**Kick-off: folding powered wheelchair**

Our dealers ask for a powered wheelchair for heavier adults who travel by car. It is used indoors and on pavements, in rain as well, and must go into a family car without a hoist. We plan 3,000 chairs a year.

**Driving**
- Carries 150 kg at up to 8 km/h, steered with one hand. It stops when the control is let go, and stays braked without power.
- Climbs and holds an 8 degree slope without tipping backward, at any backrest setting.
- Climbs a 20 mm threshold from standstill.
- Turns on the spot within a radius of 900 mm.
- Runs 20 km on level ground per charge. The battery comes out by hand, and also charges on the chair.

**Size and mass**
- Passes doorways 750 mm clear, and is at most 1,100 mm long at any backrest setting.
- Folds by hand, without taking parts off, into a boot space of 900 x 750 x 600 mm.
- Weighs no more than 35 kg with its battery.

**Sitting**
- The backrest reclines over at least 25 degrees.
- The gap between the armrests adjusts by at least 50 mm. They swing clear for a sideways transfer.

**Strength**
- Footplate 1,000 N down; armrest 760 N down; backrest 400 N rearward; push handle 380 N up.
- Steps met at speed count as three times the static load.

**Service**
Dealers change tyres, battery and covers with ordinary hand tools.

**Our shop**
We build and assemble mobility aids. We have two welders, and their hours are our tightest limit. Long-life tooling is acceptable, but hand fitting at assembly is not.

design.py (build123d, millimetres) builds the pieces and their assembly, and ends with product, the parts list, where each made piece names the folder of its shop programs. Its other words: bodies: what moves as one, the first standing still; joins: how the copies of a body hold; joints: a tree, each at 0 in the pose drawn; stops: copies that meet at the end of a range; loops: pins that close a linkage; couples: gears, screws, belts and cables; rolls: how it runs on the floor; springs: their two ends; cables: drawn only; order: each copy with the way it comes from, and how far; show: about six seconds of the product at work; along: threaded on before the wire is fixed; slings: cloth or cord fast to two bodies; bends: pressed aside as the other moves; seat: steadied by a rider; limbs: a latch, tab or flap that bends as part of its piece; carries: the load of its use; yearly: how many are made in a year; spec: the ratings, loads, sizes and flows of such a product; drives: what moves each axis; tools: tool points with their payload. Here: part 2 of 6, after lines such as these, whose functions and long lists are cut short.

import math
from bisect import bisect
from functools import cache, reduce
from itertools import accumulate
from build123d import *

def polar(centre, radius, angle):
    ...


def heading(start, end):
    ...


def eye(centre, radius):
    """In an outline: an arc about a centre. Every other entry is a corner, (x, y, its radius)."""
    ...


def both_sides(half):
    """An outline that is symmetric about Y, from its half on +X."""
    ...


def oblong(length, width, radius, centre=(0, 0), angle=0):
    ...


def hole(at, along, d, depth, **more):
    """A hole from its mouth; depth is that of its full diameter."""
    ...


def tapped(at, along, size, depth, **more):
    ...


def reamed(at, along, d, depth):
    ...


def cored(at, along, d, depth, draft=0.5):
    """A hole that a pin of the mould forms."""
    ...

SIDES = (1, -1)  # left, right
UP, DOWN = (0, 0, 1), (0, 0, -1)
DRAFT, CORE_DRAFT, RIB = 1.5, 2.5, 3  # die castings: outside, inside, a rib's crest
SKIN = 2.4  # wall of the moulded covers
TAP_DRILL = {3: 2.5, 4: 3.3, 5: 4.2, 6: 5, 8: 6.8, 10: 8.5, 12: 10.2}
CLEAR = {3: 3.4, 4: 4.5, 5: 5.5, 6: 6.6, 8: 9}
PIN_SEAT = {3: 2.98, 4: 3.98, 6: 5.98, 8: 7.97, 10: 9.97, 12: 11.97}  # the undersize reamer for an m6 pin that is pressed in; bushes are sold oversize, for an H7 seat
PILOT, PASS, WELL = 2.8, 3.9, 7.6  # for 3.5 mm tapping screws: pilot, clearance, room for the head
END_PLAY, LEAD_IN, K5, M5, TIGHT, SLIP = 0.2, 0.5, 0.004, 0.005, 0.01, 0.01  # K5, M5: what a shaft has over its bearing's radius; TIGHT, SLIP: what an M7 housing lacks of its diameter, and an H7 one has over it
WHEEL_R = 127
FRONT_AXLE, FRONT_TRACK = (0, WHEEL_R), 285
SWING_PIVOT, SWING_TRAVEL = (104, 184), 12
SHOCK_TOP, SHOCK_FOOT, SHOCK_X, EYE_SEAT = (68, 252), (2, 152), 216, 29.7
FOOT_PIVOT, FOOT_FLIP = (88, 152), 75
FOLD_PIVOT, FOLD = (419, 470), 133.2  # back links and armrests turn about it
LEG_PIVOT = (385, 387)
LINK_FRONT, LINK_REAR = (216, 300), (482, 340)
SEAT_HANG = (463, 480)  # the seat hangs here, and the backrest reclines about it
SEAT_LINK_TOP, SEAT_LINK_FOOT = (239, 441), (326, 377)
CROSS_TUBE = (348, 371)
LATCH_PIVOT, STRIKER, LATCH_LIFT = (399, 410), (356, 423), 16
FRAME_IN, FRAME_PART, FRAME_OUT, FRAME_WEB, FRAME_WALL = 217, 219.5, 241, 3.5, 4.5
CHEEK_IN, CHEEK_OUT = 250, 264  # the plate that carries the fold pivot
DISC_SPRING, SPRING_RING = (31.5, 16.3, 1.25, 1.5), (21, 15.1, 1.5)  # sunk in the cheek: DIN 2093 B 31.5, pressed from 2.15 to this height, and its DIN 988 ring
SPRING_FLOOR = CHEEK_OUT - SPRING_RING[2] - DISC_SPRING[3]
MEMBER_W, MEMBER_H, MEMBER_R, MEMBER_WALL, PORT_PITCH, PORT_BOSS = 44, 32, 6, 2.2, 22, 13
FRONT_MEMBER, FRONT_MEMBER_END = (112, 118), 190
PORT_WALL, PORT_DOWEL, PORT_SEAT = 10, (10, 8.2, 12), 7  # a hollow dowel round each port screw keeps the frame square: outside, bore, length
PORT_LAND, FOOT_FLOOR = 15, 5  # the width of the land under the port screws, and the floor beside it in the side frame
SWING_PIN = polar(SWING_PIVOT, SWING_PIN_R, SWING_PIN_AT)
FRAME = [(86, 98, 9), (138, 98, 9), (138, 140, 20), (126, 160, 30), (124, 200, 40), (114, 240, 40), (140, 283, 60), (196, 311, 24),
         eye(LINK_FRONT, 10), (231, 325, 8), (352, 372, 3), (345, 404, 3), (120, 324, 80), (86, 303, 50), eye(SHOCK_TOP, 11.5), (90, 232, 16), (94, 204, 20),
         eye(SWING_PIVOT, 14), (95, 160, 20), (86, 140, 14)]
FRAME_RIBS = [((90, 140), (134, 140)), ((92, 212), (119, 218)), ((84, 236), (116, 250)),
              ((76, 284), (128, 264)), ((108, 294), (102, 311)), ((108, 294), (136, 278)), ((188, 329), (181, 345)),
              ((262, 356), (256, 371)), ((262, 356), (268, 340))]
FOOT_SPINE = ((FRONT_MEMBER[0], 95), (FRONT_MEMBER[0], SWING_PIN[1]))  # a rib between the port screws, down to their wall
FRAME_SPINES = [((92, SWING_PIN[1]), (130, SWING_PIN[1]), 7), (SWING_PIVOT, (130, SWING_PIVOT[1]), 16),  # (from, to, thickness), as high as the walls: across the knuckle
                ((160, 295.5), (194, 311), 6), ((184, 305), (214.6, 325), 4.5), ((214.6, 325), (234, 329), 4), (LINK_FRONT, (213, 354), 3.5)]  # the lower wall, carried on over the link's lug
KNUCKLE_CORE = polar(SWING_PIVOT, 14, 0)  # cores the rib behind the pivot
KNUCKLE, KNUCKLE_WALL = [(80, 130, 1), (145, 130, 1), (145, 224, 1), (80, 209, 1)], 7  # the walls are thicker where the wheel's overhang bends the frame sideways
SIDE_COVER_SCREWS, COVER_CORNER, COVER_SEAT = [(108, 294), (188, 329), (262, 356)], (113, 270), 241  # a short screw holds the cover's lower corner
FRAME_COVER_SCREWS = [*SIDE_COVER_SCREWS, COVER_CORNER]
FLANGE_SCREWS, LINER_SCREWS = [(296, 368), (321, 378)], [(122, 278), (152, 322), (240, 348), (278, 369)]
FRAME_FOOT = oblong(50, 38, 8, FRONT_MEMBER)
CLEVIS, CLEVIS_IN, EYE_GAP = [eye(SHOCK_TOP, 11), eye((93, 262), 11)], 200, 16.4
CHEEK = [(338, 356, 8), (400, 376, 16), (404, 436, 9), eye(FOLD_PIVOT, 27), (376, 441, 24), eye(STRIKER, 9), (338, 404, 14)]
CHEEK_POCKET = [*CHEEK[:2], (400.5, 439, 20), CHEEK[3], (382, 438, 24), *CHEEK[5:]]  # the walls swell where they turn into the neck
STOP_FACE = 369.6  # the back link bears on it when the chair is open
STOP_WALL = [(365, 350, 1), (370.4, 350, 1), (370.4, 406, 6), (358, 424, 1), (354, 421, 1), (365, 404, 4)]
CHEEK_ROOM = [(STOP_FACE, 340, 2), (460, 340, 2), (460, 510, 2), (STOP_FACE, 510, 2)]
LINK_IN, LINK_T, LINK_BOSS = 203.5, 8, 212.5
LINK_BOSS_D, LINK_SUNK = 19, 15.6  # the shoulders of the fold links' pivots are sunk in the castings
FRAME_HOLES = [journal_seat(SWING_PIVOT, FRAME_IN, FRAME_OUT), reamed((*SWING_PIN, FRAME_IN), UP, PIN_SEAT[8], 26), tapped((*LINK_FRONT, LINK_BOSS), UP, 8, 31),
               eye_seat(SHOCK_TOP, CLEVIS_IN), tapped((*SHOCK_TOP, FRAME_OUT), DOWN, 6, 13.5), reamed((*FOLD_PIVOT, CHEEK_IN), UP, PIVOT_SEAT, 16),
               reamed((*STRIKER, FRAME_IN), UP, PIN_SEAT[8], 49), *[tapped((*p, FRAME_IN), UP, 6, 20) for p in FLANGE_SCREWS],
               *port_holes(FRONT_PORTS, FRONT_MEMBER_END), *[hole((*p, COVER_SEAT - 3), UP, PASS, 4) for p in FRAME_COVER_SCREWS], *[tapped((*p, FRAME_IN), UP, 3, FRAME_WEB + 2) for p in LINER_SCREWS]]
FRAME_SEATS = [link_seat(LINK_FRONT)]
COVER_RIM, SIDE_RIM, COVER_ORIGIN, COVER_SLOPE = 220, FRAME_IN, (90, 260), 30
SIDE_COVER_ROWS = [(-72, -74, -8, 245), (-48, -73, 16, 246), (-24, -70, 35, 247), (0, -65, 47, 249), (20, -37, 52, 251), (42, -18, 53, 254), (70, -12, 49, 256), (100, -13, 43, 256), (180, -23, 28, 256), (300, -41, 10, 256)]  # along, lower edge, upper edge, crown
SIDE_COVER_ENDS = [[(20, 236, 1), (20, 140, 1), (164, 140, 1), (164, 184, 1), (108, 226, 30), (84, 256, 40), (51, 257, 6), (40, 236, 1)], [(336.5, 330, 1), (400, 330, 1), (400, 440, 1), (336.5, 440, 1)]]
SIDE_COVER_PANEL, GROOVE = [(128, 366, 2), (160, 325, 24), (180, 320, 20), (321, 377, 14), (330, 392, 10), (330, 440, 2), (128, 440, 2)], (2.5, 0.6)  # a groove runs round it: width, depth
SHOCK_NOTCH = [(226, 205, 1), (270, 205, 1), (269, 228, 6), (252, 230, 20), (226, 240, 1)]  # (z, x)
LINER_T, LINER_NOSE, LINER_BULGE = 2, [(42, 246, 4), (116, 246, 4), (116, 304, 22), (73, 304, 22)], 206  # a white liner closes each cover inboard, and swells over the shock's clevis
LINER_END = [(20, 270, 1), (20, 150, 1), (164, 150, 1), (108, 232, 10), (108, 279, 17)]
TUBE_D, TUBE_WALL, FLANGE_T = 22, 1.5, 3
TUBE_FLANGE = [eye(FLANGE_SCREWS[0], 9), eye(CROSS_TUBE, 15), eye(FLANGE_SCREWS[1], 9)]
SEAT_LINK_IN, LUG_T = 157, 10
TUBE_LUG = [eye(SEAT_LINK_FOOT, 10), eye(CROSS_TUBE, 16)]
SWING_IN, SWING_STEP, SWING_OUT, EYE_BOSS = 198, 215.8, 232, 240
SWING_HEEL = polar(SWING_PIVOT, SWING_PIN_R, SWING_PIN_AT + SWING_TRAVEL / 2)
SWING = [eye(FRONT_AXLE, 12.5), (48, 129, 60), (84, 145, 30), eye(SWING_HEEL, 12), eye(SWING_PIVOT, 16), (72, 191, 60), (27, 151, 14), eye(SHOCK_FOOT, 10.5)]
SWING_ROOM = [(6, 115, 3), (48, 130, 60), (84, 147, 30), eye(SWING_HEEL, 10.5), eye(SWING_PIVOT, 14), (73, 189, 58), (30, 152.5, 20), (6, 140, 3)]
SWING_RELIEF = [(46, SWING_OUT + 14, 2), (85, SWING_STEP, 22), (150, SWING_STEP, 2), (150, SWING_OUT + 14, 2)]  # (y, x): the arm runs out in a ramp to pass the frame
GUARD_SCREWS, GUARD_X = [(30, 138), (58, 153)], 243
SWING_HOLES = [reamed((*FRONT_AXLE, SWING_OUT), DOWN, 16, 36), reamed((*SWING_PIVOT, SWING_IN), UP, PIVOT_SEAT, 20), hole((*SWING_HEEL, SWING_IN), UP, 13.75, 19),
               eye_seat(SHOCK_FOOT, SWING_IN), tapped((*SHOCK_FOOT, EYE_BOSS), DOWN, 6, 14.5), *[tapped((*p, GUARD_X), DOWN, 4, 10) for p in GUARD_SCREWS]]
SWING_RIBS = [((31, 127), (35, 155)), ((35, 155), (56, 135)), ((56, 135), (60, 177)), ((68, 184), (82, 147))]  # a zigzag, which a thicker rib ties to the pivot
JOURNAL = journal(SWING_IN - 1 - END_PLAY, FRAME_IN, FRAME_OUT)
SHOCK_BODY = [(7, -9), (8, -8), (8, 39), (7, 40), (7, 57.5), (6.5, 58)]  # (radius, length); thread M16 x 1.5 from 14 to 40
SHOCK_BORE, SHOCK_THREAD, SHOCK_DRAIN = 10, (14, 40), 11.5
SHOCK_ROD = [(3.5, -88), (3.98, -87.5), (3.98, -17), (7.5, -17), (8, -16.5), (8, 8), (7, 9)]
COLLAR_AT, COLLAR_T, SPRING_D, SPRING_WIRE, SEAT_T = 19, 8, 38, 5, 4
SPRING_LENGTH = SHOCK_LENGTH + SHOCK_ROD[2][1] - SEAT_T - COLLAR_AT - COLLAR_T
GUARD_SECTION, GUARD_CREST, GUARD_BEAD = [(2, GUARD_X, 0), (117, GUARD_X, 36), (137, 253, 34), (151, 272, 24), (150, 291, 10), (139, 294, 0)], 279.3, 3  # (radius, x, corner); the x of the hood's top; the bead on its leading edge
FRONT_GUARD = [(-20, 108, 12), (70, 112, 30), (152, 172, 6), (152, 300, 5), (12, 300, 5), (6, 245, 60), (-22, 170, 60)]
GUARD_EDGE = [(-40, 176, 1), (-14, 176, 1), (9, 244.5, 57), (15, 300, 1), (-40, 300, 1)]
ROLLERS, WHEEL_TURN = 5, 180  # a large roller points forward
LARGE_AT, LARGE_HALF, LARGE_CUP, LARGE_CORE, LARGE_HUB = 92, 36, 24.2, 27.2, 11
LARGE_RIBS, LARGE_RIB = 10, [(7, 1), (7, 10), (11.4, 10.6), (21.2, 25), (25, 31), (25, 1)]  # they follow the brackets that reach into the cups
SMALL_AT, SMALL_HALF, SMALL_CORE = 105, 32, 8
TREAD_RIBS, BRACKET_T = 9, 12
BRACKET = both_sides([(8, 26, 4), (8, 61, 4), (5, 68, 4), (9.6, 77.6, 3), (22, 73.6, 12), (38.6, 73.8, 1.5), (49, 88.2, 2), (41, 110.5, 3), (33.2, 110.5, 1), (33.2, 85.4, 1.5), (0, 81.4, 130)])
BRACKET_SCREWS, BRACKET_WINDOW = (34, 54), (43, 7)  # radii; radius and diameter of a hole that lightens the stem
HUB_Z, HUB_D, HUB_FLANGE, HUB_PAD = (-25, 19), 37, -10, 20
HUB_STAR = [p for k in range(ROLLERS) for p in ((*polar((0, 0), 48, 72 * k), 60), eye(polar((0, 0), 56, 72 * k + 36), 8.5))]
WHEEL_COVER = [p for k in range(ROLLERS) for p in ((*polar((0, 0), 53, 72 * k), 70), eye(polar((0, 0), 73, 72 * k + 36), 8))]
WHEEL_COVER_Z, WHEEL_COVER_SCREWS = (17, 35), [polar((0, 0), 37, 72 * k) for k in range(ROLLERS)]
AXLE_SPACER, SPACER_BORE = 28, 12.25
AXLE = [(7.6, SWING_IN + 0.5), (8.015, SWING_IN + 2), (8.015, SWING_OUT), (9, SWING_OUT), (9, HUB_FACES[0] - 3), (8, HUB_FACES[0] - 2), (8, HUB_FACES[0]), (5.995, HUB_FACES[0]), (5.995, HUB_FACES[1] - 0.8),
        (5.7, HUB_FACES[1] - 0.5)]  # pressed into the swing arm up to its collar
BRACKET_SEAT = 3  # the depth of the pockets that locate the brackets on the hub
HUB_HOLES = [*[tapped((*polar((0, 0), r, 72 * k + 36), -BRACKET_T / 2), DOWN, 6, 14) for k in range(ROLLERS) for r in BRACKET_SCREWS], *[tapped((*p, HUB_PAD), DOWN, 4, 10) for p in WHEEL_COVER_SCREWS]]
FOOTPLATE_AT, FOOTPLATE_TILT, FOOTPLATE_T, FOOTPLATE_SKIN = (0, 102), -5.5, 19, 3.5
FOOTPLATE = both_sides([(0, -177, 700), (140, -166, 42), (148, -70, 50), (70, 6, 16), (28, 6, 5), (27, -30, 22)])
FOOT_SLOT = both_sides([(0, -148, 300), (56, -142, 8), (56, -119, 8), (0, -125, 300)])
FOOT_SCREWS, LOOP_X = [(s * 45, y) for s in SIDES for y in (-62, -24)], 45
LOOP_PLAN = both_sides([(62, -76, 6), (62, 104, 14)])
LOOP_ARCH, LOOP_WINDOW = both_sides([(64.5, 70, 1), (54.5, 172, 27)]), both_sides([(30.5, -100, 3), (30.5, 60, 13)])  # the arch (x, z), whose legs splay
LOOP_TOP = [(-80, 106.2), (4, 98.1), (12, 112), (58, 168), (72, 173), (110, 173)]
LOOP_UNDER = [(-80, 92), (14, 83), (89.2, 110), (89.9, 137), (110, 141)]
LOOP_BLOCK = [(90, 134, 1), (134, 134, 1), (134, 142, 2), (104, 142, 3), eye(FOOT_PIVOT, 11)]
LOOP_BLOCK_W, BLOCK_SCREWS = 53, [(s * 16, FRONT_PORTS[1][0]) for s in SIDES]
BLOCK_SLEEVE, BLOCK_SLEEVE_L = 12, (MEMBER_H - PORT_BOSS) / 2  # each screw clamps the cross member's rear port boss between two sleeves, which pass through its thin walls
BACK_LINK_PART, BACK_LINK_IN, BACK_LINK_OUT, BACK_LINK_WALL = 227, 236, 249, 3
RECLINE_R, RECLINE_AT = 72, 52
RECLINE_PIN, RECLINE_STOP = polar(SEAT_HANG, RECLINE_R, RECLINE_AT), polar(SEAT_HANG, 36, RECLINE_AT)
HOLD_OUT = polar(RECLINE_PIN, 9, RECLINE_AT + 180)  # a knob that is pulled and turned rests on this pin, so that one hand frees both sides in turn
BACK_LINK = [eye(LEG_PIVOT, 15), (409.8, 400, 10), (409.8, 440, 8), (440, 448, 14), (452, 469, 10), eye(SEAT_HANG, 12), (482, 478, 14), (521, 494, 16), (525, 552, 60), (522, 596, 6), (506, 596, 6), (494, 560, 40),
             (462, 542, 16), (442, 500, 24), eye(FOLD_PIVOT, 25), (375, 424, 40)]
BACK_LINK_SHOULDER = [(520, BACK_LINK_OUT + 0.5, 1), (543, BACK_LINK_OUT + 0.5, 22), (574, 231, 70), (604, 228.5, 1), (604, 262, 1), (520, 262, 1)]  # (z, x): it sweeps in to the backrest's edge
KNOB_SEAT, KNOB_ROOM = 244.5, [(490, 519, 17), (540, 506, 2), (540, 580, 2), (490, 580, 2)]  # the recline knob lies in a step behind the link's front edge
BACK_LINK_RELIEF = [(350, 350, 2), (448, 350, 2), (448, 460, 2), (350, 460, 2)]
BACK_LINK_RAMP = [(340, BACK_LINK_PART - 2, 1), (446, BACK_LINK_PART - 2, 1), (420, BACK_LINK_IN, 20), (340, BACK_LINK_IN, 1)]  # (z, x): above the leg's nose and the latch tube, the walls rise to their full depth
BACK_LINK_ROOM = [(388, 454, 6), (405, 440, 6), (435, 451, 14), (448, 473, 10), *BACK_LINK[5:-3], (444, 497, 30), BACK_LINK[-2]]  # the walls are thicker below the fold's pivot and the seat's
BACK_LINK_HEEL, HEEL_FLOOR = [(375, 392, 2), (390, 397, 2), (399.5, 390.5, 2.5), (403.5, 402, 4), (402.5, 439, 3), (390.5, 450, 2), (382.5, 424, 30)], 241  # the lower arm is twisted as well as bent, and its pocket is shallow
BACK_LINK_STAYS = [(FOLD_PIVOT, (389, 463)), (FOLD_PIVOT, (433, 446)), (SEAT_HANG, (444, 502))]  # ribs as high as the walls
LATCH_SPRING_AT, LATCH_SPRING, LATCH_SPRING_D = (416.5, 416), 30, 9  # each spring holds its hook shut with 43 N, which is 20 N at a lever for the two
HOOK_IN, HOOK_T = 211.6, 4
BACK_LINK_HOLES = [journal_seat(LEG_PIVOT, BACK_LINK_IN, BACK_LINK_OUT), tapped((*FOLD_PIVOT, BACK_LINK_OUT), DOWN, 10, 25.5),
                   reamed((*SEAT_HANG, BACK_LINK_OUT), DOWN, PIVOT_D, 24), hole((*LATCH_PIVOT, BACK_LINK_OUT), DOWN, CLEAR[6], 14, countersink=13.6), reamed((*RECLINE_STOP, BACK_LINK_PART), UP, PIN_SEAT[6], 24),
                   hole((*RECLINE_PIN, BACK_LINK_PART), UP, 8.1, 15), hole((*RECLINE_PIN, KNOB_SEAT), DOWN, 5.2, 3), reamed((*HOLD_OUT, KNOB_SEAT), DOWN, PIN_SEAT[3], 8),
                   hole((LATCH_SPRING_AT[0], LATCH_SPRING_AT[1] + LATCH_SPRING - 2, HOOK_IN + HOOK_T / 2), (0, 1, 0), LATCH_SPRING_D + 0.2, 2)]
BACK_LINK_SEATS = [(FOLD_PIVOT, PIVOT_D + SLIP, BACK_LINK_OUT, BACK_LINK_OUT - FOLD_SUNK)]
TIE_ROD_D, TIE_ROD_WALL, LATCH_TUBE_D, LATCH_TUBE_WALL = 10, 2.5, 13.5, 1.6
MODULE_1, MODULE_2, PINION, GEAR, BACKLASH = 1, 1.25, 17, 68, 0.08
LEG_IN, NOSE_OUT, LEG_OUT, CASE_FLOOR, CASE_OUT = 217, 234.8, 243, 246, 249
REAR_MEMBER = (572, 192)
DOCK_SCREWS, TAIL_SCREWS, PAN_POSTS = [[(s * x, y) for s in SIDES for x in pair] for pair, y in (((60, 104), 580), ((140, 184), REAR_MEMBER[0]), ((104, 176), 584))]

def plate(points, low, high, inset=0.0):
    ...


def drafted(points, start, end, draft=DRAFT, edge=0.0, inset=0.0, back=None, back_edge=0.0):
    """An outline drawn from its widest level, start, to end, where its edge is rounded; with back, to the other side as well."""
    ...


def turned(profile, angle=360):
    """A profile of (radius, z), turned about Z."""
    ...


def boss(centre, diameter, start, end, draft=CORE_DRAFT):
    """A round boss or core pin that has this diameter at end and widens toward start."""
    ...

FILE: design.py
def rib(first, last, start, end, thick=RIB, draft=CORE_DRAFT):
    """A straight rib between two points, this thick at its crest, end."""
    root = thick / 2 + abs(end - start) * math.tan(math.radians(draft))
    across = Wire.make_polygon([(0, -root, start), (0, root, start), (0, thick / 2, end), (0, -thick / 2, end)])
    return Pos(*first) * Rot(0, 0, heading(first, last)) * Solid.extrude(Face(across), (math.dist(first, last), 0, 0))


def bores(holes):
    """What these holes take away."""
    solids = []
    for h in holes:
        r, deep = h.get("ream", h["d"]) / 2, h["depth"]
        mouth = h.get("tap", 2 * r) / 2
        sink = max(h.get("countersink", 0) / 2 - mouth, 0)
        profile = [(0, -1), (mouth + sink, -1), *([(mouth + sink, 0), (mouth, sink)] if sink else [])]
        if "tap" in h:
            profile += [(mouth, h["tap_depth"]), (r, h["tap_depth"])]
        if "ream" in h:
            profile += [(r, deep - 0.5), (h["d"] / 2, deep - 0.5)]
        if h.get("cored"):
            profile += [(r - deep * math.tan(math.radians(h.get("draft", 0))), deep), (0, deep)]
        else:
            profile += [(h["d"] / 2, deep), (0, deep if h.get("flat") else deep + 0.3 * h["d"])]
        solids.append(Plane(h["at"], z_dir=h["along"]) * turned(profile))
    return solids


def other_hand(piece):
    with BuildPart() as mirrored:
        add(mirror(piece, Plane.XY, mode=Mode.PRIVATE))
    return mirrored.part


def finished(blank, holes=(), datum=(0, 0)):
    """A blank with its holes, and this point of the side view as its origin."""
    with BuildPart() as piece, Locations((-datum[0], -datum[1])):
        add(blank)
        if holes:
            add(bores(holes), mode=Mode.SUBTRACT)
    return piece.part


def seats(table):
    """Bored seats, (centre, diameter, mouth, floor); each has a lead-in unless it starts on the floor of another."""
    solids = []
    for centre, d, mouth, floor in table:
        way = math.copysign(1, floor - mouth)
        lead = [(d / 2 + 0.4, mouth - way), (d / 2 + 0.4, mouth), (d / 2, mouth + 0.4 * way)] if mouth not in [row[3] for row in table] else [(d / 2, mouth - way)]
        solids.append(Pos(*centre) * turned([(0, mouth - way), *lead, (d / 2, floor), (0, floor)]))
    return solids


def cast_seats(table):
    """What the die leaves for a bored seat."""
    return [boss(centre, d - 0.9 - 0.035 * abs(floor - mouth), mouth - way, floor - 0.3 * way, 1) for centre, d, mouth, floor in table for way in [math.copysign(1, floor - mouth)]]


def bored(blank, holes, table, datum=(0, 0)):
    return finished(blank.cut(*seats(table)), holes, datum)


def shaft(profile, bore=0):
    """A turned piece from its outside, (radius, z)."""
    return turned([(bore / 2, profile[0][1]), *profile, (bore / 2, profile[-1][1])])


def lead_ins(bore, low, high):
    """The chamfers at both ends of a bore."""
    return [turned([(0, z), (bore / 2 + LEAD_IN, z), (bore / 2, z + way * LEAD_IN), (0, z + way * LEAD_IN)]) for z, way in ((low, 1), (high, -1))]


def ring(outside, inside, low, high):
    return shaft([(outside / 2, low), (outside / 2, high)], inside)


def across(points, half):
    """A side view, as a polygon, drawn out to both sides along X."""
    return Solid.extrude(Face(Wire.make_polygon([(-half, *p) for p in points])), (2 * half, 0, 0))


def bent(section, thick=0.0):
    """A line through (radius, z, corner) in the XZ plane, moved toward its left by thick."""
    points, ways = [Vector(r, 0, z) for r, z, _ in section], []
    for a, b in zip(points, points[1:]):
        ways.append(Vector(a.Z - b.Z, 0, b.X - a.X).normalized())
    moved = [p + (u + v) * (thick / (1 + u.dot(v))) for p, u, v in zip(points, [ways[0], *ways], [*ways, ways[-1]])]
    edges, start = [], moved[0]
    for before, p, after, (_, _, radius) in zip(moved, moved[1:], moved[2:], section[1:]):
        u, v = (p - before).normalized(), (after - p).normalized()
        reach = (radius - thick) * math.tan(math.acos(u.dot(v)) / 2)
        edges += [Edge.make_line(start, p - u * reach), Edge.make_tangent_arc(p - u * reach, u, p + v * reach)]
        start = p + v * reach
    return Wire([*edges, Edge.make_line(start, moved[-1])])


def strip(section, first, second):
    """The face between two such lines."""
    a, b = bent(section, first), bent(section, second)
    return Face(Wire([*a.edges(), *b.edges(), Edge.make_line(a @ 0, b @ 0), Edge.make_line(a @ 1, b @ 1)]))


def teeth(module, count):
    """The outline of a spur gear with 20 degree involute teeth; one stands on +X."""
    pitch = module * count / 2
    base, tip, root = pitch * math.cos(math.radians(20)), pitch + module, pitch - 1.25 * module
    roll = lambda r: math.tan(math.acos(min(base / r, 1))) - math.acos(min(base / r, 1))
    half = lambda r: math.degrees((math.pi * module / 2 - BACKLASH) / (2 * pitch) + roll(pitch) - roll(r))
    low = max(base, root)
    flank = [low + (tip - low) * k / 4 for k in range(5)]
    edges = []
    for k in range(count):
        spot = lambda r, a: Vector(*polar((0, 0), r, k * 360 / count + a))
        edges += [Edge.make_spline([spot(r, -half(r)) for r in flank]), Edge.make_three_point_arc(spot(tip, -half(tip)), spot(tip, 0), spot(tip, half(tip))), Edge.make_spline([spot(r, half(r)) for r in reversed(flank)])]
        gap = [spot(low, half(low)), spot(root, half(low)), spot(root, 360 / count - half(low)), spot(low, 360 / count - half(low))]
        edges += [Edge.make_line(a, b) for a, b in zip(gap, gap[1:]) if (a - b).length > 1e-6]
    return Face(Wire(edges))


# ---------------------------------------------------------------- sculpted bodies
def section(x, y0, y1, z0, z1, n, mid, slope, side):
    """The outline across X at x: y0 to y1 wide at height mid, z0 to z1 high. n: 2 an ellipse, 3 full, 6 nearly square; (above, below) if they differ. Both halves lean in from mid by slope, the draft."""
    y, half, edges = (y0 + y1) / 2, (y1 - y0) / 2, []
    for high, power in zip((z1 - mid, z0 - mid), n if isinstance(n, tuple) else (n, n)):
        if abs(high) < 1e-6:
            edges.append(Edge.make_line((x, y1, mid), (x, y0, mid)))
            continue
        lean = min(slope * abs(high), 0.6 * half)
        turns = [k * math.pi / 400 for k in range(401)]
        rise = [abs(math.sin(t)) ** (2 / power) if 0 < k < 400 else 0 for k, t in enumerate(turns)]
        fine = [Vector(x, y + (half - lean * r) * math.copysign(abs(math.cos(t)) ** (2 / power), math.cos(t)), mid + high * r) for t, r in zip(turns, rise)]
        run = [0, *accumulate((b - a).length for a, b in zip(fine, fine[1:]))]
        spots = [(bisect(run, s := run[-1] * k / 12) - 1, s) for k in range(1, 12)]
        points = [fine[0], *(fine[i] + (fine[i + 1] - fine[i]) * ((s - run[i]) / (run[i + 1] - run[i])) for i, s in spots), fine[-1]]
        ways = [Vector(0, -lean, way * high).normalized() * (run[-1] / 12) for way in (1, -1)]
        edges.append(Edge.make_spline(points, ways, parameters=list(range(13)), scale=False))
    return Wire([edges[side < 0], Edge.make_line((x, y0, mid), (x, y1, mid))] if side else edges)


def rounded(s, depth, how):
    """Rows that close the end s over depth: a "dome", a barrel about "y" or "z" (which narrows at its tip, for draft), or "flat" with an edge of that radius."""
    x, y0, y1, z0, z1, n, mid = s
    y, out = (y0 + y1) / 2, []
    for f in (0.12, 0.2, 0.3, 0.4, 0.5, 0.6, 0.7, 0.8, 0.87, 0.93, 0.97, 0.99, 1):
        fy, fz = {"dome": (f, f), "y": (1, f), "z": (f, 1 - (1 - f) ** 4 * 1.3), "flat": (1, 1)}[how]
        edge = abs(depth) * (1 - f) * (how == "flat")
        out.append((x + depth * (1 - math.sqrt(1 - f * f)), y + (y0 - y) * fy + edge, y + (y1 - y) * fy - edge, mid + (z0 - mid) * fz + edge, mid + (z1 - mid) * fz - edge, n, mid))
    return out


def even(rows):
    """Rows at even steps, on curves that pass through the given ones and never overshoot them: a loft through uneven sections bulges."""
    flat = [(*r[:5], *(r[5] if isinstance(r[5], tuple) else (r[5], r[5])), r[6]) for r in rows]
    steps = [math.hypot(b[0] - a[0], max(abs(v - u) for u, v in zip(a[1:5], b[1:5]))) for a, b in zip(flat, flat[1:])]
    rates = [[(v - u) / h for u, v in zip(a, b)] for a, b, h in zip(flat, flat[1:], steps)]
    slopes = [rates[0], *([2 * p * q / (p + q) if p * q > 0 else 0 for p, q in zip(a, b)] for a, b in zip(rates, rates[1:])), rates[-1]]
    out, count = [], min(max(round(sum(steps) / 15), 20), 40)
    for i in range(count):
        s, k = i * sum(steps) / (count - 1), 0
        while k < len(steps) - 1 and s > steps[k]:
            s, k = s - steps[k], k + 1
        t, h = s / steps[k], steps[k]
        r = [(1 + 2 * t) * (1 - t) ** 2 * a + t * (1 - t) ** 2 * h * p + t * t * (3 - 2 * t) * b + t * t * (t - 1) * h * q for a, b, p, q in zip(flat[k], flat[k + 1], slopes[k], slopes[k + 1])]
        out.append((*r[:5], (r[5], r[6]), r[7]))
    return out


def laid(rows, wall, start, end, past):
    rows = [(*r[:5], r[5] if len(r) > 5 else 2.5, r[6] if len(r) > 6 else (r[3] + r[4]) / 2) for r in rows]
    if wall:
        slope = lambda k, i: (rows[min(k + 1, len(rows) - 1)][i] - rows[max(k - 1, 0)][i]) / (rows[min(k + 1, len(rows) - 1)][0] - rows[max(k - 1, 0)][0])
        rows = [(r[0], *(r[i] + wall * math.hypot(1, slope(k, i)) * (1 if i % 2 else -1) for i in range(1, 5)), *r[5:]) for k, r in enumerate(rows)]
    for way, how in ((1, start), (-1, end)):
        first, rest = (rows[0], rows[1:]) if way > 0 else (rows[-1], rows[-2::-1])
        first = (first[0] + way * (wall if how else -past * bool(wall)), *first[1:])
        rows = ((rounded(first, way * max(how[0] - wall, 1), how[1]) if how else [first]) + rest)[::way]
    return even(rows)


def body(rows, wall=0.0, start=None, end=None, side=0, past=1.0, draft=1.5, at=Plane.XY):
    """A smooth solid along X through rows (x, y0, y1, z0, z1, n, mid); n and mid may be left off; mid = z0 (a flat bottom) is for solid bodies with square or dome ends only.
    start, end: (depth, "dome", "y", "z" or "flat") closes that end inside the first or last x, round or with an edge radius, and the next row lies further in than depth; None cuts it square and leaves it open.
    With wall: the room inside, which runs past an open end. side: 1 or -1 gives only what lies above or below mid; a room then reaches 1 past it, so that a half shell is the one less the other. at: where X, Y and Z lie."""
    rows = [(*r[:6], r[6] - side * bool(wall)) for r in laid(rows, wall, start, end, past)]
    near = [(rows[max(k - 1, 0)], rows[min(k + 1, len(rows) - 1)]) for k in range(len(rows))]
    steep = [min(math.hypot(1, max(abs(b[1] - a[1]), abs(b[2] - a[2])) / (b[0] - a[0])), 4) for a, b in near]
    return Solid.make_loft([at * section(*r, math.tan(math.radians(draft)) * s, side) for r, s in zip(rows, steep)])


# ---------------------------------------------------------------- front frame
def clevis_slot(centre, way, floor):
    """The gap between two cheeks for a shock's eye; a slide forms it, and leaves along way."""
    plane = Plane((*polar(centre, -floor, way), SHOCK_X), x_dir=(0, 0, 1), z_dir=(*polar((0, 0), 1, way), 0))
    return plane * drafted(oblong(EYE_GAP + 2.6, 44, 4), 76, 0, 1, 1)


FRAME_SLOT = (SHOCK_TOP, 180, 13)
SWING_SLOT = (SHOCK_FOOT, 90, 13)


def port_land(member, face):
    return rib(polar(member, PORT_PITCH + 2, 180), polar(member, PORT_PITCH - 1.5, 0), face + 1, face + PORT_WALL, PORT_LAND)


def port_core(member, face):
    """Cores the rib where it crosses the land, between the two screws."""
    return boss(member, 4, face - 1, face + PORT_WALL)


def cheek_room():
    return drafted(CHEEK_ROOM, FRAME_IN - 1, CHEEK_IN, edge=1)


@cache
def blank_side_frame():
    floor, top = FRAME_IN + FRAME_WEB, FRAME_OUT + 1
    with BuildPart() as frame:
        add(drafted(FRAME, FRAME_PART, FRAME_OUT, back=FRAME_IN, back_edge=2))
        add(drafted(FRAME_FOOT, FRAME_PART, FRONT_MEMBER_END, edge=2, inset=1.5))
        add(drafted(CLEVIS, FRAME_PART, CLEVIS_IN, edge=2))
        add(boss(LINK_FRONT, LINK_BOSS_D, FRAME_PART, LINK_BOSS))
        lands = [boss(p, d, floor - 1, top) for p, d in ((SWING_PIN, 14), (LINK_FRONT, 17.5), (SHOCK_TOP, 18.5))]
        lands.append(drafted([eye(SWING_PIVOT, 11), eye(polar(SWING_PIVOT, 16, 180), 5)], floor - 1, top, CORE_DRAFT, inset=-1))
        lands += [boss(p, 13, floor - 1, COVER_SEAT - 0.01) for p in FRAME_COVER_SCREWS] + [boss(p, 11, floor - 1, FRAME_IN + 17) for p in FLANGE_SCREWS]
        lands += [rib(a, b, floor - 1, FRAME_OUT - 3) for a, b in FRAME_RIBS]
        spine = rib(*FOOT_SPINE, FRONT_MEMBER_END, top, 5, DRAFT)
        lands += [spine, *[rib(a, b, floor - 1, top, thick) for a, b, thick in FRAME_SPINES]]
        lands.append(plate(KNUCKLE, floor - 1, top + 1) - drafted(FRAME, top + 0.5, floor, CORE_DRAFT, 1, KNUCKLE_WALL))
        add(drafted(FRAME, top, floor, CORE_DRAFT, 1, FRAME_WALL).cut(*lands), mode=Mode.SUBTRACT)  # ribbed on the outside, under the cover
        add([drafted(FRAME_FOOT, top, FRONT_MEMBER_END + FOOT_FLOOR, DRAFT, 1.5, 4.2).cut(spine, port_land(FRONT_MEMBER, FRONT_MEMBER_END)), port_core(FRONT_MEMBER, FRONT_MEMBER_END)], mode=Mode.SUBTRACT)
        add([boss(CLEVIS[1][:2], 14, top, CLEVIS_IN + 4, DRAFT), boss(KNUCKLE_CORE, 4.5, top, floor + 2, DRAFT)], mode=Mode.SUBTRACT)
        add([boss(p, WELL, FRAME_IN - 1, COVER_SEAT - 3, DRAFT) for p in FRAME_COVER_SCREWS], mode=Mode.SUBTRACT)
        add(drafted(CHEEK, FRAME_PART, CHEEK_OUT, edge=3, back=FRAME_IN - 0.01))
        skin = CHEEK_OUT - 4
        lands = [boss(STRIKER, 15, skin + 1.5, FRAME_IN - 3, DRAFT), drafted(STOP_WALL, skin + 1, FRAME_IN - 2, inset=-1.2), boss(FOLD_PIVOT, 28, skin + 1, CHEEK_IN - 1), boss(FOLD_PIVOT, 37, skin + 1, SPRING_FLOOR - 5)]
        lands += [rib(FOLD_PIVOT, p, skin + 1, CHEEK_IN + 1, 4) for p in ((393, 441), polar(FOLD_PIVOT, 27, 110), polar(FOLD_PIVOT, 27, -10))]
        lands += [rib(a, b, skin + 1, CHEEK_IN + 1.5) for a, b in (((378, 452), (406, 431.5)), ((STOP_FACE - 2, 396), (404, 396)))]
        add(reduce(Solid.cut, lands, drafted(CHEEK_POCKET, FRAME_IN - 1, skin, CORE_DRAFT, 1, FRAME_WALL)), mode=Mode.SUBTRACT)
        add([cheek_room(), clevis_slot(*FRAME_SLOT), boss(STRIKER, 6.4, CHEEK_OUT + 1, 249, 1.2), boss(FOLD_PIVOT, DISC_SPRING[0] + 0.5, CHEEK_OUT + 1, SPRING_FLOOR), *cast_seats(FRAME_SEATS)], mode=Mode.SUBTRACT)
    return frame.part


@cache
def make_side_frame_left():
    return bored(blank_side_frame(), FRAME_HOLES, FRAME_SEATS)


def make_side_frame_right():
    return other_hand(make_side_frame_left())


def side_cover_body(wall=0.0):
    rows = [(s, low, high, 2 * SIDE_RIM - crown, crown, 5, SIDE_RIM) for s, low, high, crown in SIDE_COVER_ROWS]
    return body(rows, wall, side=1, past=4, at=Plane((*COVER_ORIGIN, 0), x_dir=(*polar((0, 0), 1, COVER_SLOPE), 0), z_dir=UP))


def groove(panel, face):
    """What a groove round this panel takes from a solid's outer face."""
    return plate(panel, COVER_SEAT, CHEEK_OUT) - plate(panel, COVER_SEAT, CHEEK_OUT, GROOVE[0]) - Pos(0, 0, -GROOVE[1]) * face


def link_notch():
    return drafted(oblong(64, 26, 2, (LINK_FRONT[0] - 8, LINK_FRONT[1] + 6.5), 20), SIDE_RIM - 5, FRAME_OUT + 1)


def shock_notch():
    """The nose comes down round the shock's eye."""
    return Plane.YZ * plate(SHOCK_NOTCH, 20, 100)


SIDE_COVER_HOLES = [cored((*p, COVER_SEAT), UP, PILOT, 7.2 if p == COVER_CORNER else 11.5) for p in FRAME_COVER_SCREWS]


@cache
def blank_side_cover():
    with BuildPart() as cover:
        add(side_cover_body() - groove(SIDE_COVER_PANEL, side_cover_body()))
        add([drafted(end, CHEEK_OUT, SIDE_RIM - 5, 1) for end in SIDE_COVER_ENDS], mode=Mode.SUBTRACT)
        add(side_cover_body(SKIN).cut(*[boss(p, 7, CHEEK_OUT, COVER_SEAT, 1) for p in FRAME_COVER_SCREWS]), mode=Mode.SUBTRACT)
        add([link_notch(), shock_notch()], mode=Mode.SUBTRACT)
    return cover.part


@cache
def make_side_cover_left():
    return finished(blank_side_cover(), SIDE_COVER_HOLES, COVER_ORIGIN)


def make_side_cover_right():
    return other_hand(make_side_cover_left())


LINER_HOLES = [cored((*p, SIDE_RIM - LINER_T), UP, CLEAR[3], LINER_T + 1) | {"countersink": 6.8} for p in LINER_SCREWS]


def liner_swell(wall=0.0):
    return drafted(LINER_NOSE, SIDE_RIM - LINER_T + 1.3 * wall, LINER_BULGE + wall, 40, inset=0.2 * wall)


@cache
def blank_side_liner():
    with BuildPart() as liner:
        extrude(side_cover_body().faces().filter_by_position(Axis.Z, SIDE_RIM - 0.01, SIDE_RIM + 0.01).sort_by(SortBy.AREA)[-1], LINER_T, dir=DOWN)
        add(liner_swell())
        add(liner_swell(LINER_T), mode=Mode.SUBTRACT)
        cuts = [(LINER_END, 0), (SIDE_COVER_ENDS[1], 0), (TUBE_FLANGE, -1), (oblong(LINK_BOSS_D + 3, 60, 10, (LINK_FRONT[0], LINK_FRONT[1] - 19)), 0)]
        add([drafted(points, SIDE_RIM + 1, LINER_BULGE - 2, -1, inset=inset) for points, inset in cuts], mode=Mode.SUBTRACT)
    return liner.part


@cache
def make_side_liner_left():
    return finished(blank_side_liner(), LINER_HOLES, COVER_ORIGIN)


def make_side_liner_right():
    return other_hand(make_side_liner_left())


MEMBER = both_sides([(MEMBER_W / 2, -MEMBER_H / 2, MEMBER_R), *[(MEMBER_W / 2 - deep, z, 0.6) for deep, z in ((0, -3), (1.2, -1.8), (1.2, 1.8), (0, 3))], (MEMBER_W / 2, MEMBER_H / 2, MEMBER_R)])
MEMBER_VOID = both_sides([(4.5, 1.5, 1), (7, PORT_BOSS / 2, 3), (MEMBER_W / 2 - MEMBER_WALL, PORT_BOSS / 2, 1.5), (MEMBER_W / 2 - MEMBER_WALL, MEMBER_H / 2 - MEMBER_WALL, MEMBER_R - MEMBER_WALL)])
MEMBER_VOIDS = [MEMBER_VOID, [(-x, -y, r) for x, y, r in MEMBER_VOID]]


def member_holes(half):
    mouths = [((k * PORT_PITCH / 2, 0, s * half), (0, 0, -s)) for s in SIDES for k in SIDES]
    return [h for mouth in mouths for h in (tapped(*mouth, 8, 27), reamed(*mouth, PIN_SEAT[10], PORT_SEAT))]


FRONT_MEMBER_HOLES = [*member_holes(FRONT_MEMBER_END), *[hole((y - FRONT_MEMBER[0], MEMBER_H / 2, x), (0, -1, 0), CLEAR[6], MEMBER_H + 1) for x, y in BLOCK_SCREWS],
                      *[hole((y - FRONT_MEMBER[0], s * MEMBER_H / 2, x), (0, -s, 0), BLOCK_SLEEVE + 0.1, 4) for s in SIDES for x, y in BLOCK_SCREWS]]
REAR_MEMBER_HOLES = [*member_holes(LEG_IN), *[hole((y - REAR_MEMBER[0], s * MEMBER_H / 2, x), (0, -s, 0), 3.3, 4) for s, screws in ((1, DOCK_SCREWS + TAIL_SCREWS), (-1, PAN_POSTS)) for x, y in screws]]


def cross_member(half, holes):
    """An extrusion with two screw ports."""
    with BuildPart() as member:
        add(plate(MEMBER, -half, half))
        add([plate(void, -half, half) for void in MEMBER_VOIDS], mode=Mode.SUBTRACT)
        with GridLocations(PORT_PITCH, 0, 2, 1):
            Cylinder(TAP_DRILL[8] / 2, 2 * half, mode=Mode.SUBTRACT)
        add(bores(holes), mode=Mode.SUBTRACT)
    return member.part


def make_front_cross_member():
    return cross_member(FRONT_MEMBER_END, FRONT_MEMBER_HOLES)


def make_rear_cross_member():
    return cross_member(LEG_IN, REAR_MEMBER_HOLES)


def straight_tube(d, wall, half):
    with BuildPart() as tube:
        Cylinder(d / 2, 2 * half)
        Cylinder(d / 2 - wall, 2 * half, mode=Mode.SUBTRACT)
    return tube.part


def make_cross_tube():
    return straight_tube(TUBE_D, TUBE_WALL, FRAME_IN - FLANGE_T)


def flat_piece(points, thick, datum, cut=(), holes=()):
    """A piece of plate, with cut holes (centre, diameter) or slots (outline) and drilled ones."""
    with BuildPart() as piece, Locations((-datum[0], -datum[1])):
        add(plate(points, 0, thick))
        if cut:
            add([plate(c, 0, thick) if isinstance(c, list) else Pos(*c[0]) * ring(c[1], 0, 0, thick) for c in cut], mode=Mode.SUBTRACT)
        if holes:
            add(bores(holes), mode=Mode.SUBTRACT)
    return piece.part


TUBE_FLANGE_PLATE = (TUBE_FLANGE, FLANGE_T, CROSS_TUBE, [(CROSS_TUBE, 6), *[(p, CLEAR[6]) for p in FLANGE_SCREWS]])
TUBE_LUG_PLATE = (TUBE_LUG, LUG_T, CROSS_TUBE, [(CROSS_TUBE, TUBE_D + 0.3)], [tapped((*SEAT_LINK_FOOT, LUG_T), DOWN, 6, LUG_T + 2)])


@cache
def make_tube_flange():
    return flat_piece(*TUBE_FLANGE_PLATE)


@cache
def make_tube_lug():
    return flat_piece(*TUBE_LUG_PLATE)


# ---------------------------------------------------------------- suspension
def swing_relief(grow=0):
    return Plane.XZ * plate(SWING_RELIEF, -220, -120, -grow)

@cache
def blank_swing_arm():
    skin = SWING_OUT - 4
    with BuildPart() as arm:
        add(drafted(SWING, SWING_IN, SWING_OUT, edge=2))
        add(boss(SHOCK_FOOT, 12, skin, EYE_BOSS))
        lands = [boss(p, d, SWING_OUT, SWING_IN - 2, DRAFT) for p, d in ((FRONT_AXLE, 24), (SWING_PIVOT, 27), (SWING_HEEL, 23))]
        lands += [rib(a, b, SWING_OUT, SWING_IN + 1, 2.5, DRAFT) for a, b in SWING_RIBS] + [rib(SWING_RIBS[-1][1], SWING_PIVOT, SWING_OUT, SWING_IN - 2, 6.2, DRAFT)]
        lands.append(drafted(oblong(47, 37, 2, SHOCK_FOOT), SWING_OUT, SWING_IN - 2, inset=-0.9))  # round the shock's slot
        add(drafted(SWING_ROOM, SWING_IN - 1, skin, CORE_DRAFT, 1, 4).cut(*lands, swing_relief(6)), mode=Mode.SUBTRACT)
        add([swing_relief(), clevis_slot(*SWING_SLOT), boss(FRONT_AXLE, 14.8, SWING_IN - 1, SWING_IN + 12, 1.2), boss((13, 139), 7, SWING_IN - 1, SWING_IN + 5, 5)], mode=Mode.SUBTRACT)
        add([boss(p, 8.5, skin, GUARD_X, DRAFT) for p in GUARD_SCREWS])
    return arm.part


@cache
def make_swing_arm_left():
    return finished(blank_swing_arm(), SWING_HOLES, SWING_PIVOT)


def make_swing_arm_right():
    return other_hand(make_swing_arm_left())


def end_thread(profile, end, size, depth):
    """A tapped hole in the first (0) or the last (-1) face of a turned piece."""
    return tapped((0, 0, profile[end][1]), DOWN if end else UP, size, depth)


@cache
def make_journal():
    return finished(shaft(JOURNAL), [end_thread(JOURNAL, 0, 10, 16.5)])


EYE_HOLE = [reamed((8, 0, 0), (-1, 0, 0), 10, 18)]
SHOCK_BODY_HOLES = [*EYE_HOLE, reamed((0, 0, SHOCK_BODY[-1][1]), DOWN, SHOCK_BORE, 46), hole((0, 8, SHOCK_DRAIN), (0, -1, 0), 3, 7)]


@cache
def make_shock_body():
    return finished(shaft(SHOCK_BODY), SHOCK_BODY_HOLES)


@cache
def make_shock_rod():
    return finished(shaft(SHOCK_ROD), EYE_HOLE)


SPIGOT_D = SPRING_D - 2 * SPRING_WIRE - 1
COLLAR_HOLES = [hole((0, 0, 0), UP, 14.5, 17, tap=16, pitch=1.5, tap_depth=14.5)]


def blank_preload_collar():
    flutes = [p for k in range(18) for p in ((*polar((0, 0), SPRING_D / 2 + 0.8, 20 * k), 1.4), (*polar((0, 0), SPRING_D / 2 - 2, 20 * k + 10), 1.2))]
    with BuildPart() as collar:
        add(drafted(flutes, 0, COLLAR_T))
        add(boss((0, 0), SPIGOT_D - 0.4, COLLAR_T - 1, COLLAR_T + 3))
    return collar.part


@cache
def make_preload_collar():
    return finished(blank_preload_collar(), COLLAR_HOLES)


SPRING_SEAT_HOLES = [cored((0, 0, 0), UP, 8.4, SEAT_T + 1)]


def blank_spring_seat():
    with BuildPart() as seat:
        add(turned([(0, 0), (SPRING_D / 2, 0), (SPRING_D / 2 - 0.1, SEAT_T), (SPIGOT_D / 2, SEAT_T), (SPIGOT_D / 2 - 0.3, SEAT_T + 3), (SPIGOT_D / 2 - 2, SEAT_T + 3), (SPIGOT_D / 2 - 2.3, SEAT_T), (0, SEAT_T)]))
    return seat.part


@cache
def make_spring_seat():
    return finished(blank_spring_seat(), SPRING_SEAT_HOLES)


SPRINGS = {"shock": (SPRING_D, SPRING_WIRE, SPRING_LENGTH), "latch": (LATCH_SPRING_D, 1.3, LATCH_SPRING), "lock": (7, 0.5, 9.6)}  # outside, wire, fitted length


def coil(kind):
    outside, wire, length = SPRINGS[kind]
    with BuildPart() as spring:
        add(ring(outside, outside - 2 * wire, 0, length))
    return spring.part


@cache
def make_shock_spring():
    return coil("shock")


@cache
def make_latch_spring():
    return coil("latch")


@cache
def make_lock_spring():
    return coil("lock")


FRONT_GUARD_HOLES = [*[cored((*p, GUARD_X), UP, CLEAR[4], 4) for p in GUARD_SCREWS], cored((*FRONT_AXLE, GUARD_X), UP, 22, 4)]


def guard_bowl(first, second):
    return Pos(*FRONT_AXLE) * Solid.revolve(strip(GUARD_SECTION, first, second), 360, Axis.Z)


def guard_room():
    """All that the hood curls round."""
    inside = bent(GUARD_SECTION, SKIN)
    hub, lip = inside @ 0, inside @ 1
    return Pos(*FRONT_AXLE) * Solid.revolve(Face(Wire([*inside.edges(), *Wire.make_polygon([lip, (0, 0, lip.Z), (0, 0, hub.Z), hub], close=False).edges()])), 360, Axis.Z)


@cache
def blank_front_mudguard():
    with BuildPart() as guard:
        add(guard_bowl(0, SKIN))
        add(guard_bowl(-GUARD_BEAD, SKIN) & drafted(GUARD_EDGE, GUARD_CREST, 305, 1, back=GUARD_X - 9))
        add(drafted(FRONT_GUARD, GUARD_CREST, 305, 1, back=GUARD_X - 9), mode=Mode.INTERSECT)
        add(Pos(*FRONT_AXLE) * ring(6, 0, GUARD_X, GUARD_X + SKIN))
    return guard.part


@cache
def make_front_mudguard_left():
    return finished(blank_front_mudguard(), FRONT_GUARD_HOLES, FRONT_AXLE)


def make_front_mudguard_right():
    return other_hand(make_front_mudguard_left())


# ---------------------------------------------------------------- omni wheel
def tread(at, half, floor, inside):
    """A barrel whose ribs lie on the wheel's circle, with ring grooves 5.5 deep, or less where floor stops them; inside closes its section."""
    step = 2 * half / TREAD_RIBS
    crown = lambda z: math.sqrt(WHEEL_R ** 2 - z * z) - at
    with BuildPart() as rubber:
        with BuildSketch(Plane.XZ):
            with BuildLine():
                last = inside[-1]
                for k in range(TREAD_RIBS):
                    low, high = -half + k * step + (1.5 if k else 0), -half + (k + 1) * step - (1.5 if k < TREAD_RIBS - 1 else 0)
                    Line(last, (crown(low) - 1.2, low))
                    ThreePointArc((crown(low) - 1.2, low), (crown((low + high) / 2), (low + high) / 2), (crown(high) - 1.2, high))
                    last = (crown(high) - 1.2, high)
                    if k < TREAD_RIBS - 1:
                        root = max(crown(high + 1.5) - 5.5, floor)
                        Polyline(last, (root, high + 0.6), (root, high + 2.4))
                        last = (root, high + 2.4)
                Polyline(last, *inside)
            make_face()
        revolve(axis=Axis.Z)
    return rubber.part


LARGE_SKIN = [(LARGE_CORE - 0.4, LARGE_HALF), (LARGE_CORE, 0), (LARGE_CORE - 0.4, -LARGE_HALF)]
SMALL_SKIN = [(SMALL_CORE - 0.4, SMALL_HALF), (SMALL_CORE, 0), (SMALL_CORE - 0.4, -SMALL_HALF)]
LARGE_TREAD, SMALL_TREAD = (LARGE_AT, LARGE_HALF, LARGE_CORE + 1.2), (SMALL_AT, SMALL_HALF, SMALL_CORE + 3)


@cache
def make_large_tread():
    return tread(*LARGE_TREAD, LARGE_SKIN)


@cache
def make_small_tread():
    return tread(*SMALL_TREAD, SMALL_SKIN)


@cache
def make_large_core():
    half = [(LARGE_CUP, LARGE_HALF), (23.6, 31), (23.2, 1.9), (8, 1.9), (7.8, LARGE_HUB), (5, LARGE_HUB), (5, LARGE_HUB - 7), (4.6, LARGE_HUB - 7)]
    gusset = rib((6, 0), (26, 0), 0, LARGE_HALF, 1.6, 0.6) & Rot(0, 0, -90) * across(LARGE_RIB, 3)
    with BuildPart() as core:
        add(turned([*reversed(LARGE_SKIN), *half, (4.4, 0), *[(r, -z) for r, z in reversed(half)]]))
        add([Rot(turn, 0, 0) * Rot(0, 0, (k + 0.5) * 360 / LARGE_RIBS) * gusset for turn in (0, 180) for k in range(LARGE_RIBS)])
    return core.part


@cache
def make_small_core():
    half = [(4, SMALL_HALF), (4, SMALL_HALF - 7.5), (3.7, SMALL_HALF - 7.5)]
    with BuildPart() as core:
        add(turned([*reversed(SMALL_SKIN), *half, (3.4, 0), *[(r, -z) for r, z in reversed(half)]]))
    return core.part


def large_pin_hole(side):
    """It faces the hub of the large roller that lies 36 degrees to this side."""
    mouth = polar(polar((0, 0), LARGE_AT, 54), LARGE_HUB + 1.2, 144)
    way = polar((0, 0), 1, 144)
    return hole((side * mouth[0], mouth[1], 0), (side * way[0], way[1], 0), 8.05, 8, countersink=9)


BRACKET_HOLES = [*[large_pin_hole(s) for s in SIDES], *[reamed((s * 44, SMALL_AT, 0), (-s, 0, 0), PIN_SEAT[6], 13) for s in SIDES]]


def blank_roller_bracket():
    with BuildPart() as bracket:
        add(plate(BRACKET, -BRACKET_T / 2, BRACKET_T / 2))
        with Locations(*[(0, r) for r in BRACKET_SCREWS]):
            Cylinder(CLEAR[6] / 2, BRACKET_T, mode=Mode.SUBTRACT)
        with Locations((0, BRACKET_WINDOW[0])):
            Cylinder(BRACKET_WINDOW[1] / 2, BRACKET_T, mode=Mode.SUBTRACT)
    return bracket.part


@cache
def make_roller_bracket():
    return finished(blank_roller_bracket(), BRACKET_HOLES)


HUB_SEATS = [((0, 0), 28 - TIGHT, HUB_Z[0], HUB_Z[0] + 8), ((0, 0), 28 - TIGHT, HUB_Z[1], HUB_Z[1] - 8)]  # 6001


@cache
def blank_omni_hub():
    face = -BRACKET_T / 2
    with BuildPart() as hub:
        add(drafted(HUB_STAR, face, HUB_FLANGE, edge=1.5))
        add([boss((0, 0), HUB_D, face, z, DRAFT) for z in HUB_Z])
        for k in range(ROLLERS):
            add([boss(polar((0, 0), r, 72 * k + 36), 11.5, face, face - 11) for r in BRACKET_SCREWS])
            add(rib(polar((0, 0), 16, 72 * k + 36), polar((0, 0), BRACKET_SCREWS[1], 72 * k + 36), face, face - 10))
            add([boss(WHEEL_COVER_SCREWS[k], 8, face, HUB_PAD, 1), rib(polar((0, 0), 16, 72 * k), WHEEL_COVER_SCREWS[k], face, 8, 2.5, DRAFT)])
            pocket = drafted(oblong(34, 23, 3, (0, 34), 90), face, face + BRACKET_SEAT, 3) - drafted(oblong(40, 16, 4, (0, 46), 90), face - 0.01, face + BRACKET_SEAT + 1, -1.5, inset=-0.08)
            add(Rot(0, 0, 72 * k - 54) * pocket)
        add([boss((0, 0), 23.5, z, face, DRAFT) for z in (HUB_Z[0] - 1, HUB_Z[1] + 1)], mode=Mode.SUBTRACT)
    return hub.part


@cache
def make_omni_hub():
    with BuildPart() as hub:
        add(finished(blank_omni_hub(), HUB_HOLES))
        add(seats(HUB_SEATS), mode=Mode.SUBTRACT)
    return hub.part


WHEEL_COVER_HOLES = [cored((*p, HUB_PAD), UP, CLEAR[4], 3) for p in WHEEL_COVER_SCREWS]


@cache
def blank_wheel_cover():
    rim, top = WHEEL_COVER_Z
    dimples = [[eye(polar((0, 0), 30, 72 * k + 36), 8), eye(polar((0, 0), 44, 72 * k + 36), 9)] for k in range(ROLLERS)]
    with BuildPart() as cover:
        add(drafted(WHEEL_COVER, rim, top, 6, 5))
        add([drafted(d, top + 1, top - 3, 20, 2) for d in dimples], mode=Mode.SUBTRACT)
        add([boss(p, 8.4, top + 1, HUB_PAD + SKIN, 1) for p in WHEEL_COVER_SCREWS], mode=Mode.SUBTRACT)
        lands = [drafted(d, top + 1, top - 3 - SKIN, 20, 3, -SKIN) for d in dimples] + [boss(p, 12, top, HUB_PAD, 1) for p in WHEEL_COVER_SCREWS]
        add(drafted(WHEEL_COVER, rim - 1, top - SKIN, 6, 2.6, SKIN - 0.1).cut(*lands), mode=Mode.SUBTRACT)
    return cover.part


@cache
def make_wheel_cover():
    return finished(blank_wheel_cover(), WHEEL_COVER_HOLES)


SPACER = [(8, 0), (8.5, 0.5), (8.5, AXLE_SPACER - 0.5), (8, AXLE_SPACER)]


@cache
def make_axle_spacer():
    return finished(shaft(SPACER, SPACER_BORE))


AXLE_HOLES = [end_thread(AXLE, 0, 6, 12), end_thread(AXLE, -1, 8, 16)]


@cache
def make_front_axle():
    return finished(shaft(AXLE), AXLE_HOLES)


# ---------------------------------------------------------------- footplate
FOOTPLATE_PLACE = Pos(0, *FOOTPLATE_AT) * Rot(FOOTPLATE_TILT, 0, 0)
FOOTPLATE_HOLES = [cored((*p, 0), DOWN, CLEAR[6], FOOTPLATE_SKIN + 1) for p in FOOT_SCREWS]


def foot_slot(grow=0.0):
    return drafted(FOOT_SLOT, 1, -FOOTPLATE_T - 1 - grow, 3, inset=-grow)


def leg_ways():
    """Room under the plate for the loop's legs."""
    return [drafted(oblong(37, 92, 2, (s * LOOP_X, -33)), -FOOTPLATE_T - 1, -FOOTPLATE_SKIN, 1) for s in SIDES]


@cache
def blank_footplate():
    under, skin = -FOOTPLATE_T, -FOOTPLATE_SKIN
    with BuildPart() as tread_plate:
        add(drafted(FOOTPLATE, under, 0, 8, 2.2))
        lands = [foot_slot(3), *[rib((x, -180), (x, 10), 0, under + 3, 1.8, 1) for x in (-112, -68, 68, 112)], *[rib((-150, y), (150, y), 0, under + 3, 1.8, 1) for y in (-106, -84)]]
        lands += [rib((x, -121), (x, -28), 0, under + 3, 1.8, 1) for x in (-18, 18)]
        add(drafted(FOOTPLATE, under - 1, skin, 8, inset=3).cut(*lands), mode=Mode.SUBTRACT)
        add([foot_slot(), *leg_ways()], mode=Mode.SUBTRACT)
    return tread_plate.part


def make_footplate():
    return finished(blank_footplate(), FOOTPLATE_HOLES)


LOOP_SCREWS = [(FOOTPLATE_PLACE * Pos(*p, -FOOTPLATE_SKIN)).position for p in FOOT_SCREWS]
FOOT_NORMAL = (0, *polar((0, 0), 1, 90 + FOOTPLATE_TILT))
LOOP_HOLES = [*[tapped(p, -Vector(FOOT_NORMAL), 6, 12) for p in LOOP_SCREWS], *[hole((s * 61, *FOOT_PIVOT), (-s, 0, 0), 10.1, 33) for s in SIDES]]


def loop_side(top, under):
    return across([*under, *reversed(top)], 70)


def loop_arch(wall=0.0):
    return Plane.XZ * plate(LOOP_ARCH, -120, 90, wall)


def loop_window():
    return drafted(LOOP_WINDOW, 80, 176, 3.5)


def loop_tunnel():
    """Room for the hinge block."""
    return drafted(oblong(59, 70, 2, (0, 80)), 80, 165, 1)


@cache
def blank_foot_loop():
    low, wall = 80, 4.5
    with BuildPart() as loop:
        add(drafted(LOOP_PLAN, low, 175, 2))
        side = loop_side(LOOP_TOP, LOOP_UNDER)
        add(side.fillet(14, [e for e in side.edges().filter_by(Axis.X) if 10 < e.center().Y < 80 and e.center().Z > 105]), mode=Mode.INTERSECT)
        add(loop_arch(), mode=Mode.INTERSECT)
        add(loop_window(), mode=Mode.SUBTRACT)
        add(loop_tunnel(), mode=Mode.SUBTRACT)
        roof = loop_side([(y + 2 * (y > 0), z - wall - 1.5 * (0 < y < 70)) for y, z in LOOP_TOP], [(-80, 60), (112, 60)]) & loop_arch(wall)
        lands = [boss((p.X, p.Y), 10, 110, p.Z - 9) for p in LOOP_SCREWS]
        add([(drafted(oblong(23, 171, 6, (s * LOOP_X, 14)), low, 175, 1.5) & roof).cut(*lands) for s in SIDES], mode=Mode.SUBTRACT)
    return loop.part


def make_foot_loop():
    return finished(blank_foot_loop(), LOOP_HOLES)


HINGE_BLOCK_HOLES = [reamed((*FOOT_PIVOT, LOOP_BLOCK_W / 2), DOWN, PIN_SEAT[10], LOOP_BLOCK_W + 2), *[hole((y, LOOP_BLOCK[2][1], x), (0, -1, 0), CLEAR[6], 9, countersink=13.6) for x, y in BLOCK_SCREWS]]


def make_hinge_block():
    return finished(plate(LOOP_BLOCK, -LOOP_BLOCK_W / 2, LOOP_BLOCK_W / 2), HINGE_BLOCK_HOLES, FOOT_PIVOT)


# ---------------------------------------------------------------- back links and latch
def back_link_relief():
    return drafted(BACK_LINK_RELIEF, BACK_LINK_PART - 1, BACK_LINK_IN + 1) & (Plane.YZ * plate(BACK_LINK_RAMP, 340, 460))


def back_link_shoulder(drop=0):
    sweep_in = Pos(0, 0, -drop) * (Plane.YZ * plate(BACK_LINK_SHOULDER, 440, 560))
    return sweep_in + drafted(KNOB_ROOM, BACK_LINK_OUT + 1, KNOB_SEAT - drop, 20, inset=-2 - drop)


@cache
def blank_back_link():
    skin = BACK_LINK_OUT - BACK_LINK_WALL
    with BuildPart() as link:
        add(drafted(BACK_LINK, BACK_LINK_PART, BACK_LINK_OUT, edge=2))
        lands = [boss(p, d, BACK_LINK_OUT, BACK_LINK_PART - 2, DRAFT) for p, d in ((LEG_PIVOT, 27), (SEAT_HANG, 25), (LATCH_PIVOT, 14), (RECLINE_STOP, 12), (RECLINE_PIN, 15))]
        lands.append(rib(polar(HOLD_OUT, 4, RECLINE_AT + 180), RECLINE_PIN, BACK_LINK_OUT, KNOB_SEAT - 11, 7))
        lands += [rib(a, b, BACK_LINK_OUT, BACK_LINK_PART + 2) for a, b in ((RECLINE_STOP, RECLINE_PIN), (RECLINE_STOP, (450, 520)), (RECLINE_STOP, (505, 488)))]
        lands += [rib(a, b, BACK_LINK_OUT, BACK_LINK_PART - 2, 4, DRAFT) for a, b in BACK_LINK_STAYS]
        add(drafted(BACK_LINK_ROOM, BACK_LINK_PART - 1, skin, CORE_DRAFT, 1, BACK_LINK_WALL).cut(*lands, back_link_shoulder(BACK_LINK_WALL + 0.5)), mode=Mode.SUBTRACT)
        add(drafted(BACK_LINK_HEEL, BACK_LINK_PART - 1, HEEL_FLOOR, CORE_DRAFT, 1).cut(*lands), mode=Mode.SUBTRACT)
        add([back_link_relief(), back_link_shoulder()], mode=Mode.SUBTRACT)
        add([boss(FOLD_PIVOT, 22, skin + 1, BACK_LINK_PART), rib(polar(FOLD_PIVOT, 2, 90), polar(SEAT_HANG, 5, 90), skin + 1, BACK_LINK_PART, 5)])
        add(cast_seats(BACK_LINK_SEATS), mode=Mode.SUBTRACT)
        add(drafted(oblong(12, 7, 1.5, (LATCH_SPRING_AT[0], LATCH_SPRING_AT[1] + LATCH_SPRING + 1)), skin + 1, HOOK_IN - 4, 0.6, inset=-0.4))  # seat of the latch spring
    return link.part


@cache
def make_back_link_left():
    return bored(blank_back_link(), BACK_LINK_HOLES, BACK_LINK_SEATS, FOLD_PIVOT)


def make_back_link_right():
    return other_hand(make_back_link_left())


TIE_ROD_HOLES = [tapped((0, 0, s * BACK_LINK_IN), (0, 0, -s), 6, 14) for s in SIDES]


def make_tie_rod():
    return finished(straight_tube(TIE_ROD_D, TIE_ROD_WALL, BACK_LINK_IN), TIE_ROD_HOLES)


def make_latch_tube():
    return straight_tube(LATCH_TUBE_D, LATCH_TUBE_WALL, BACK_LINK_IN - 0.3)
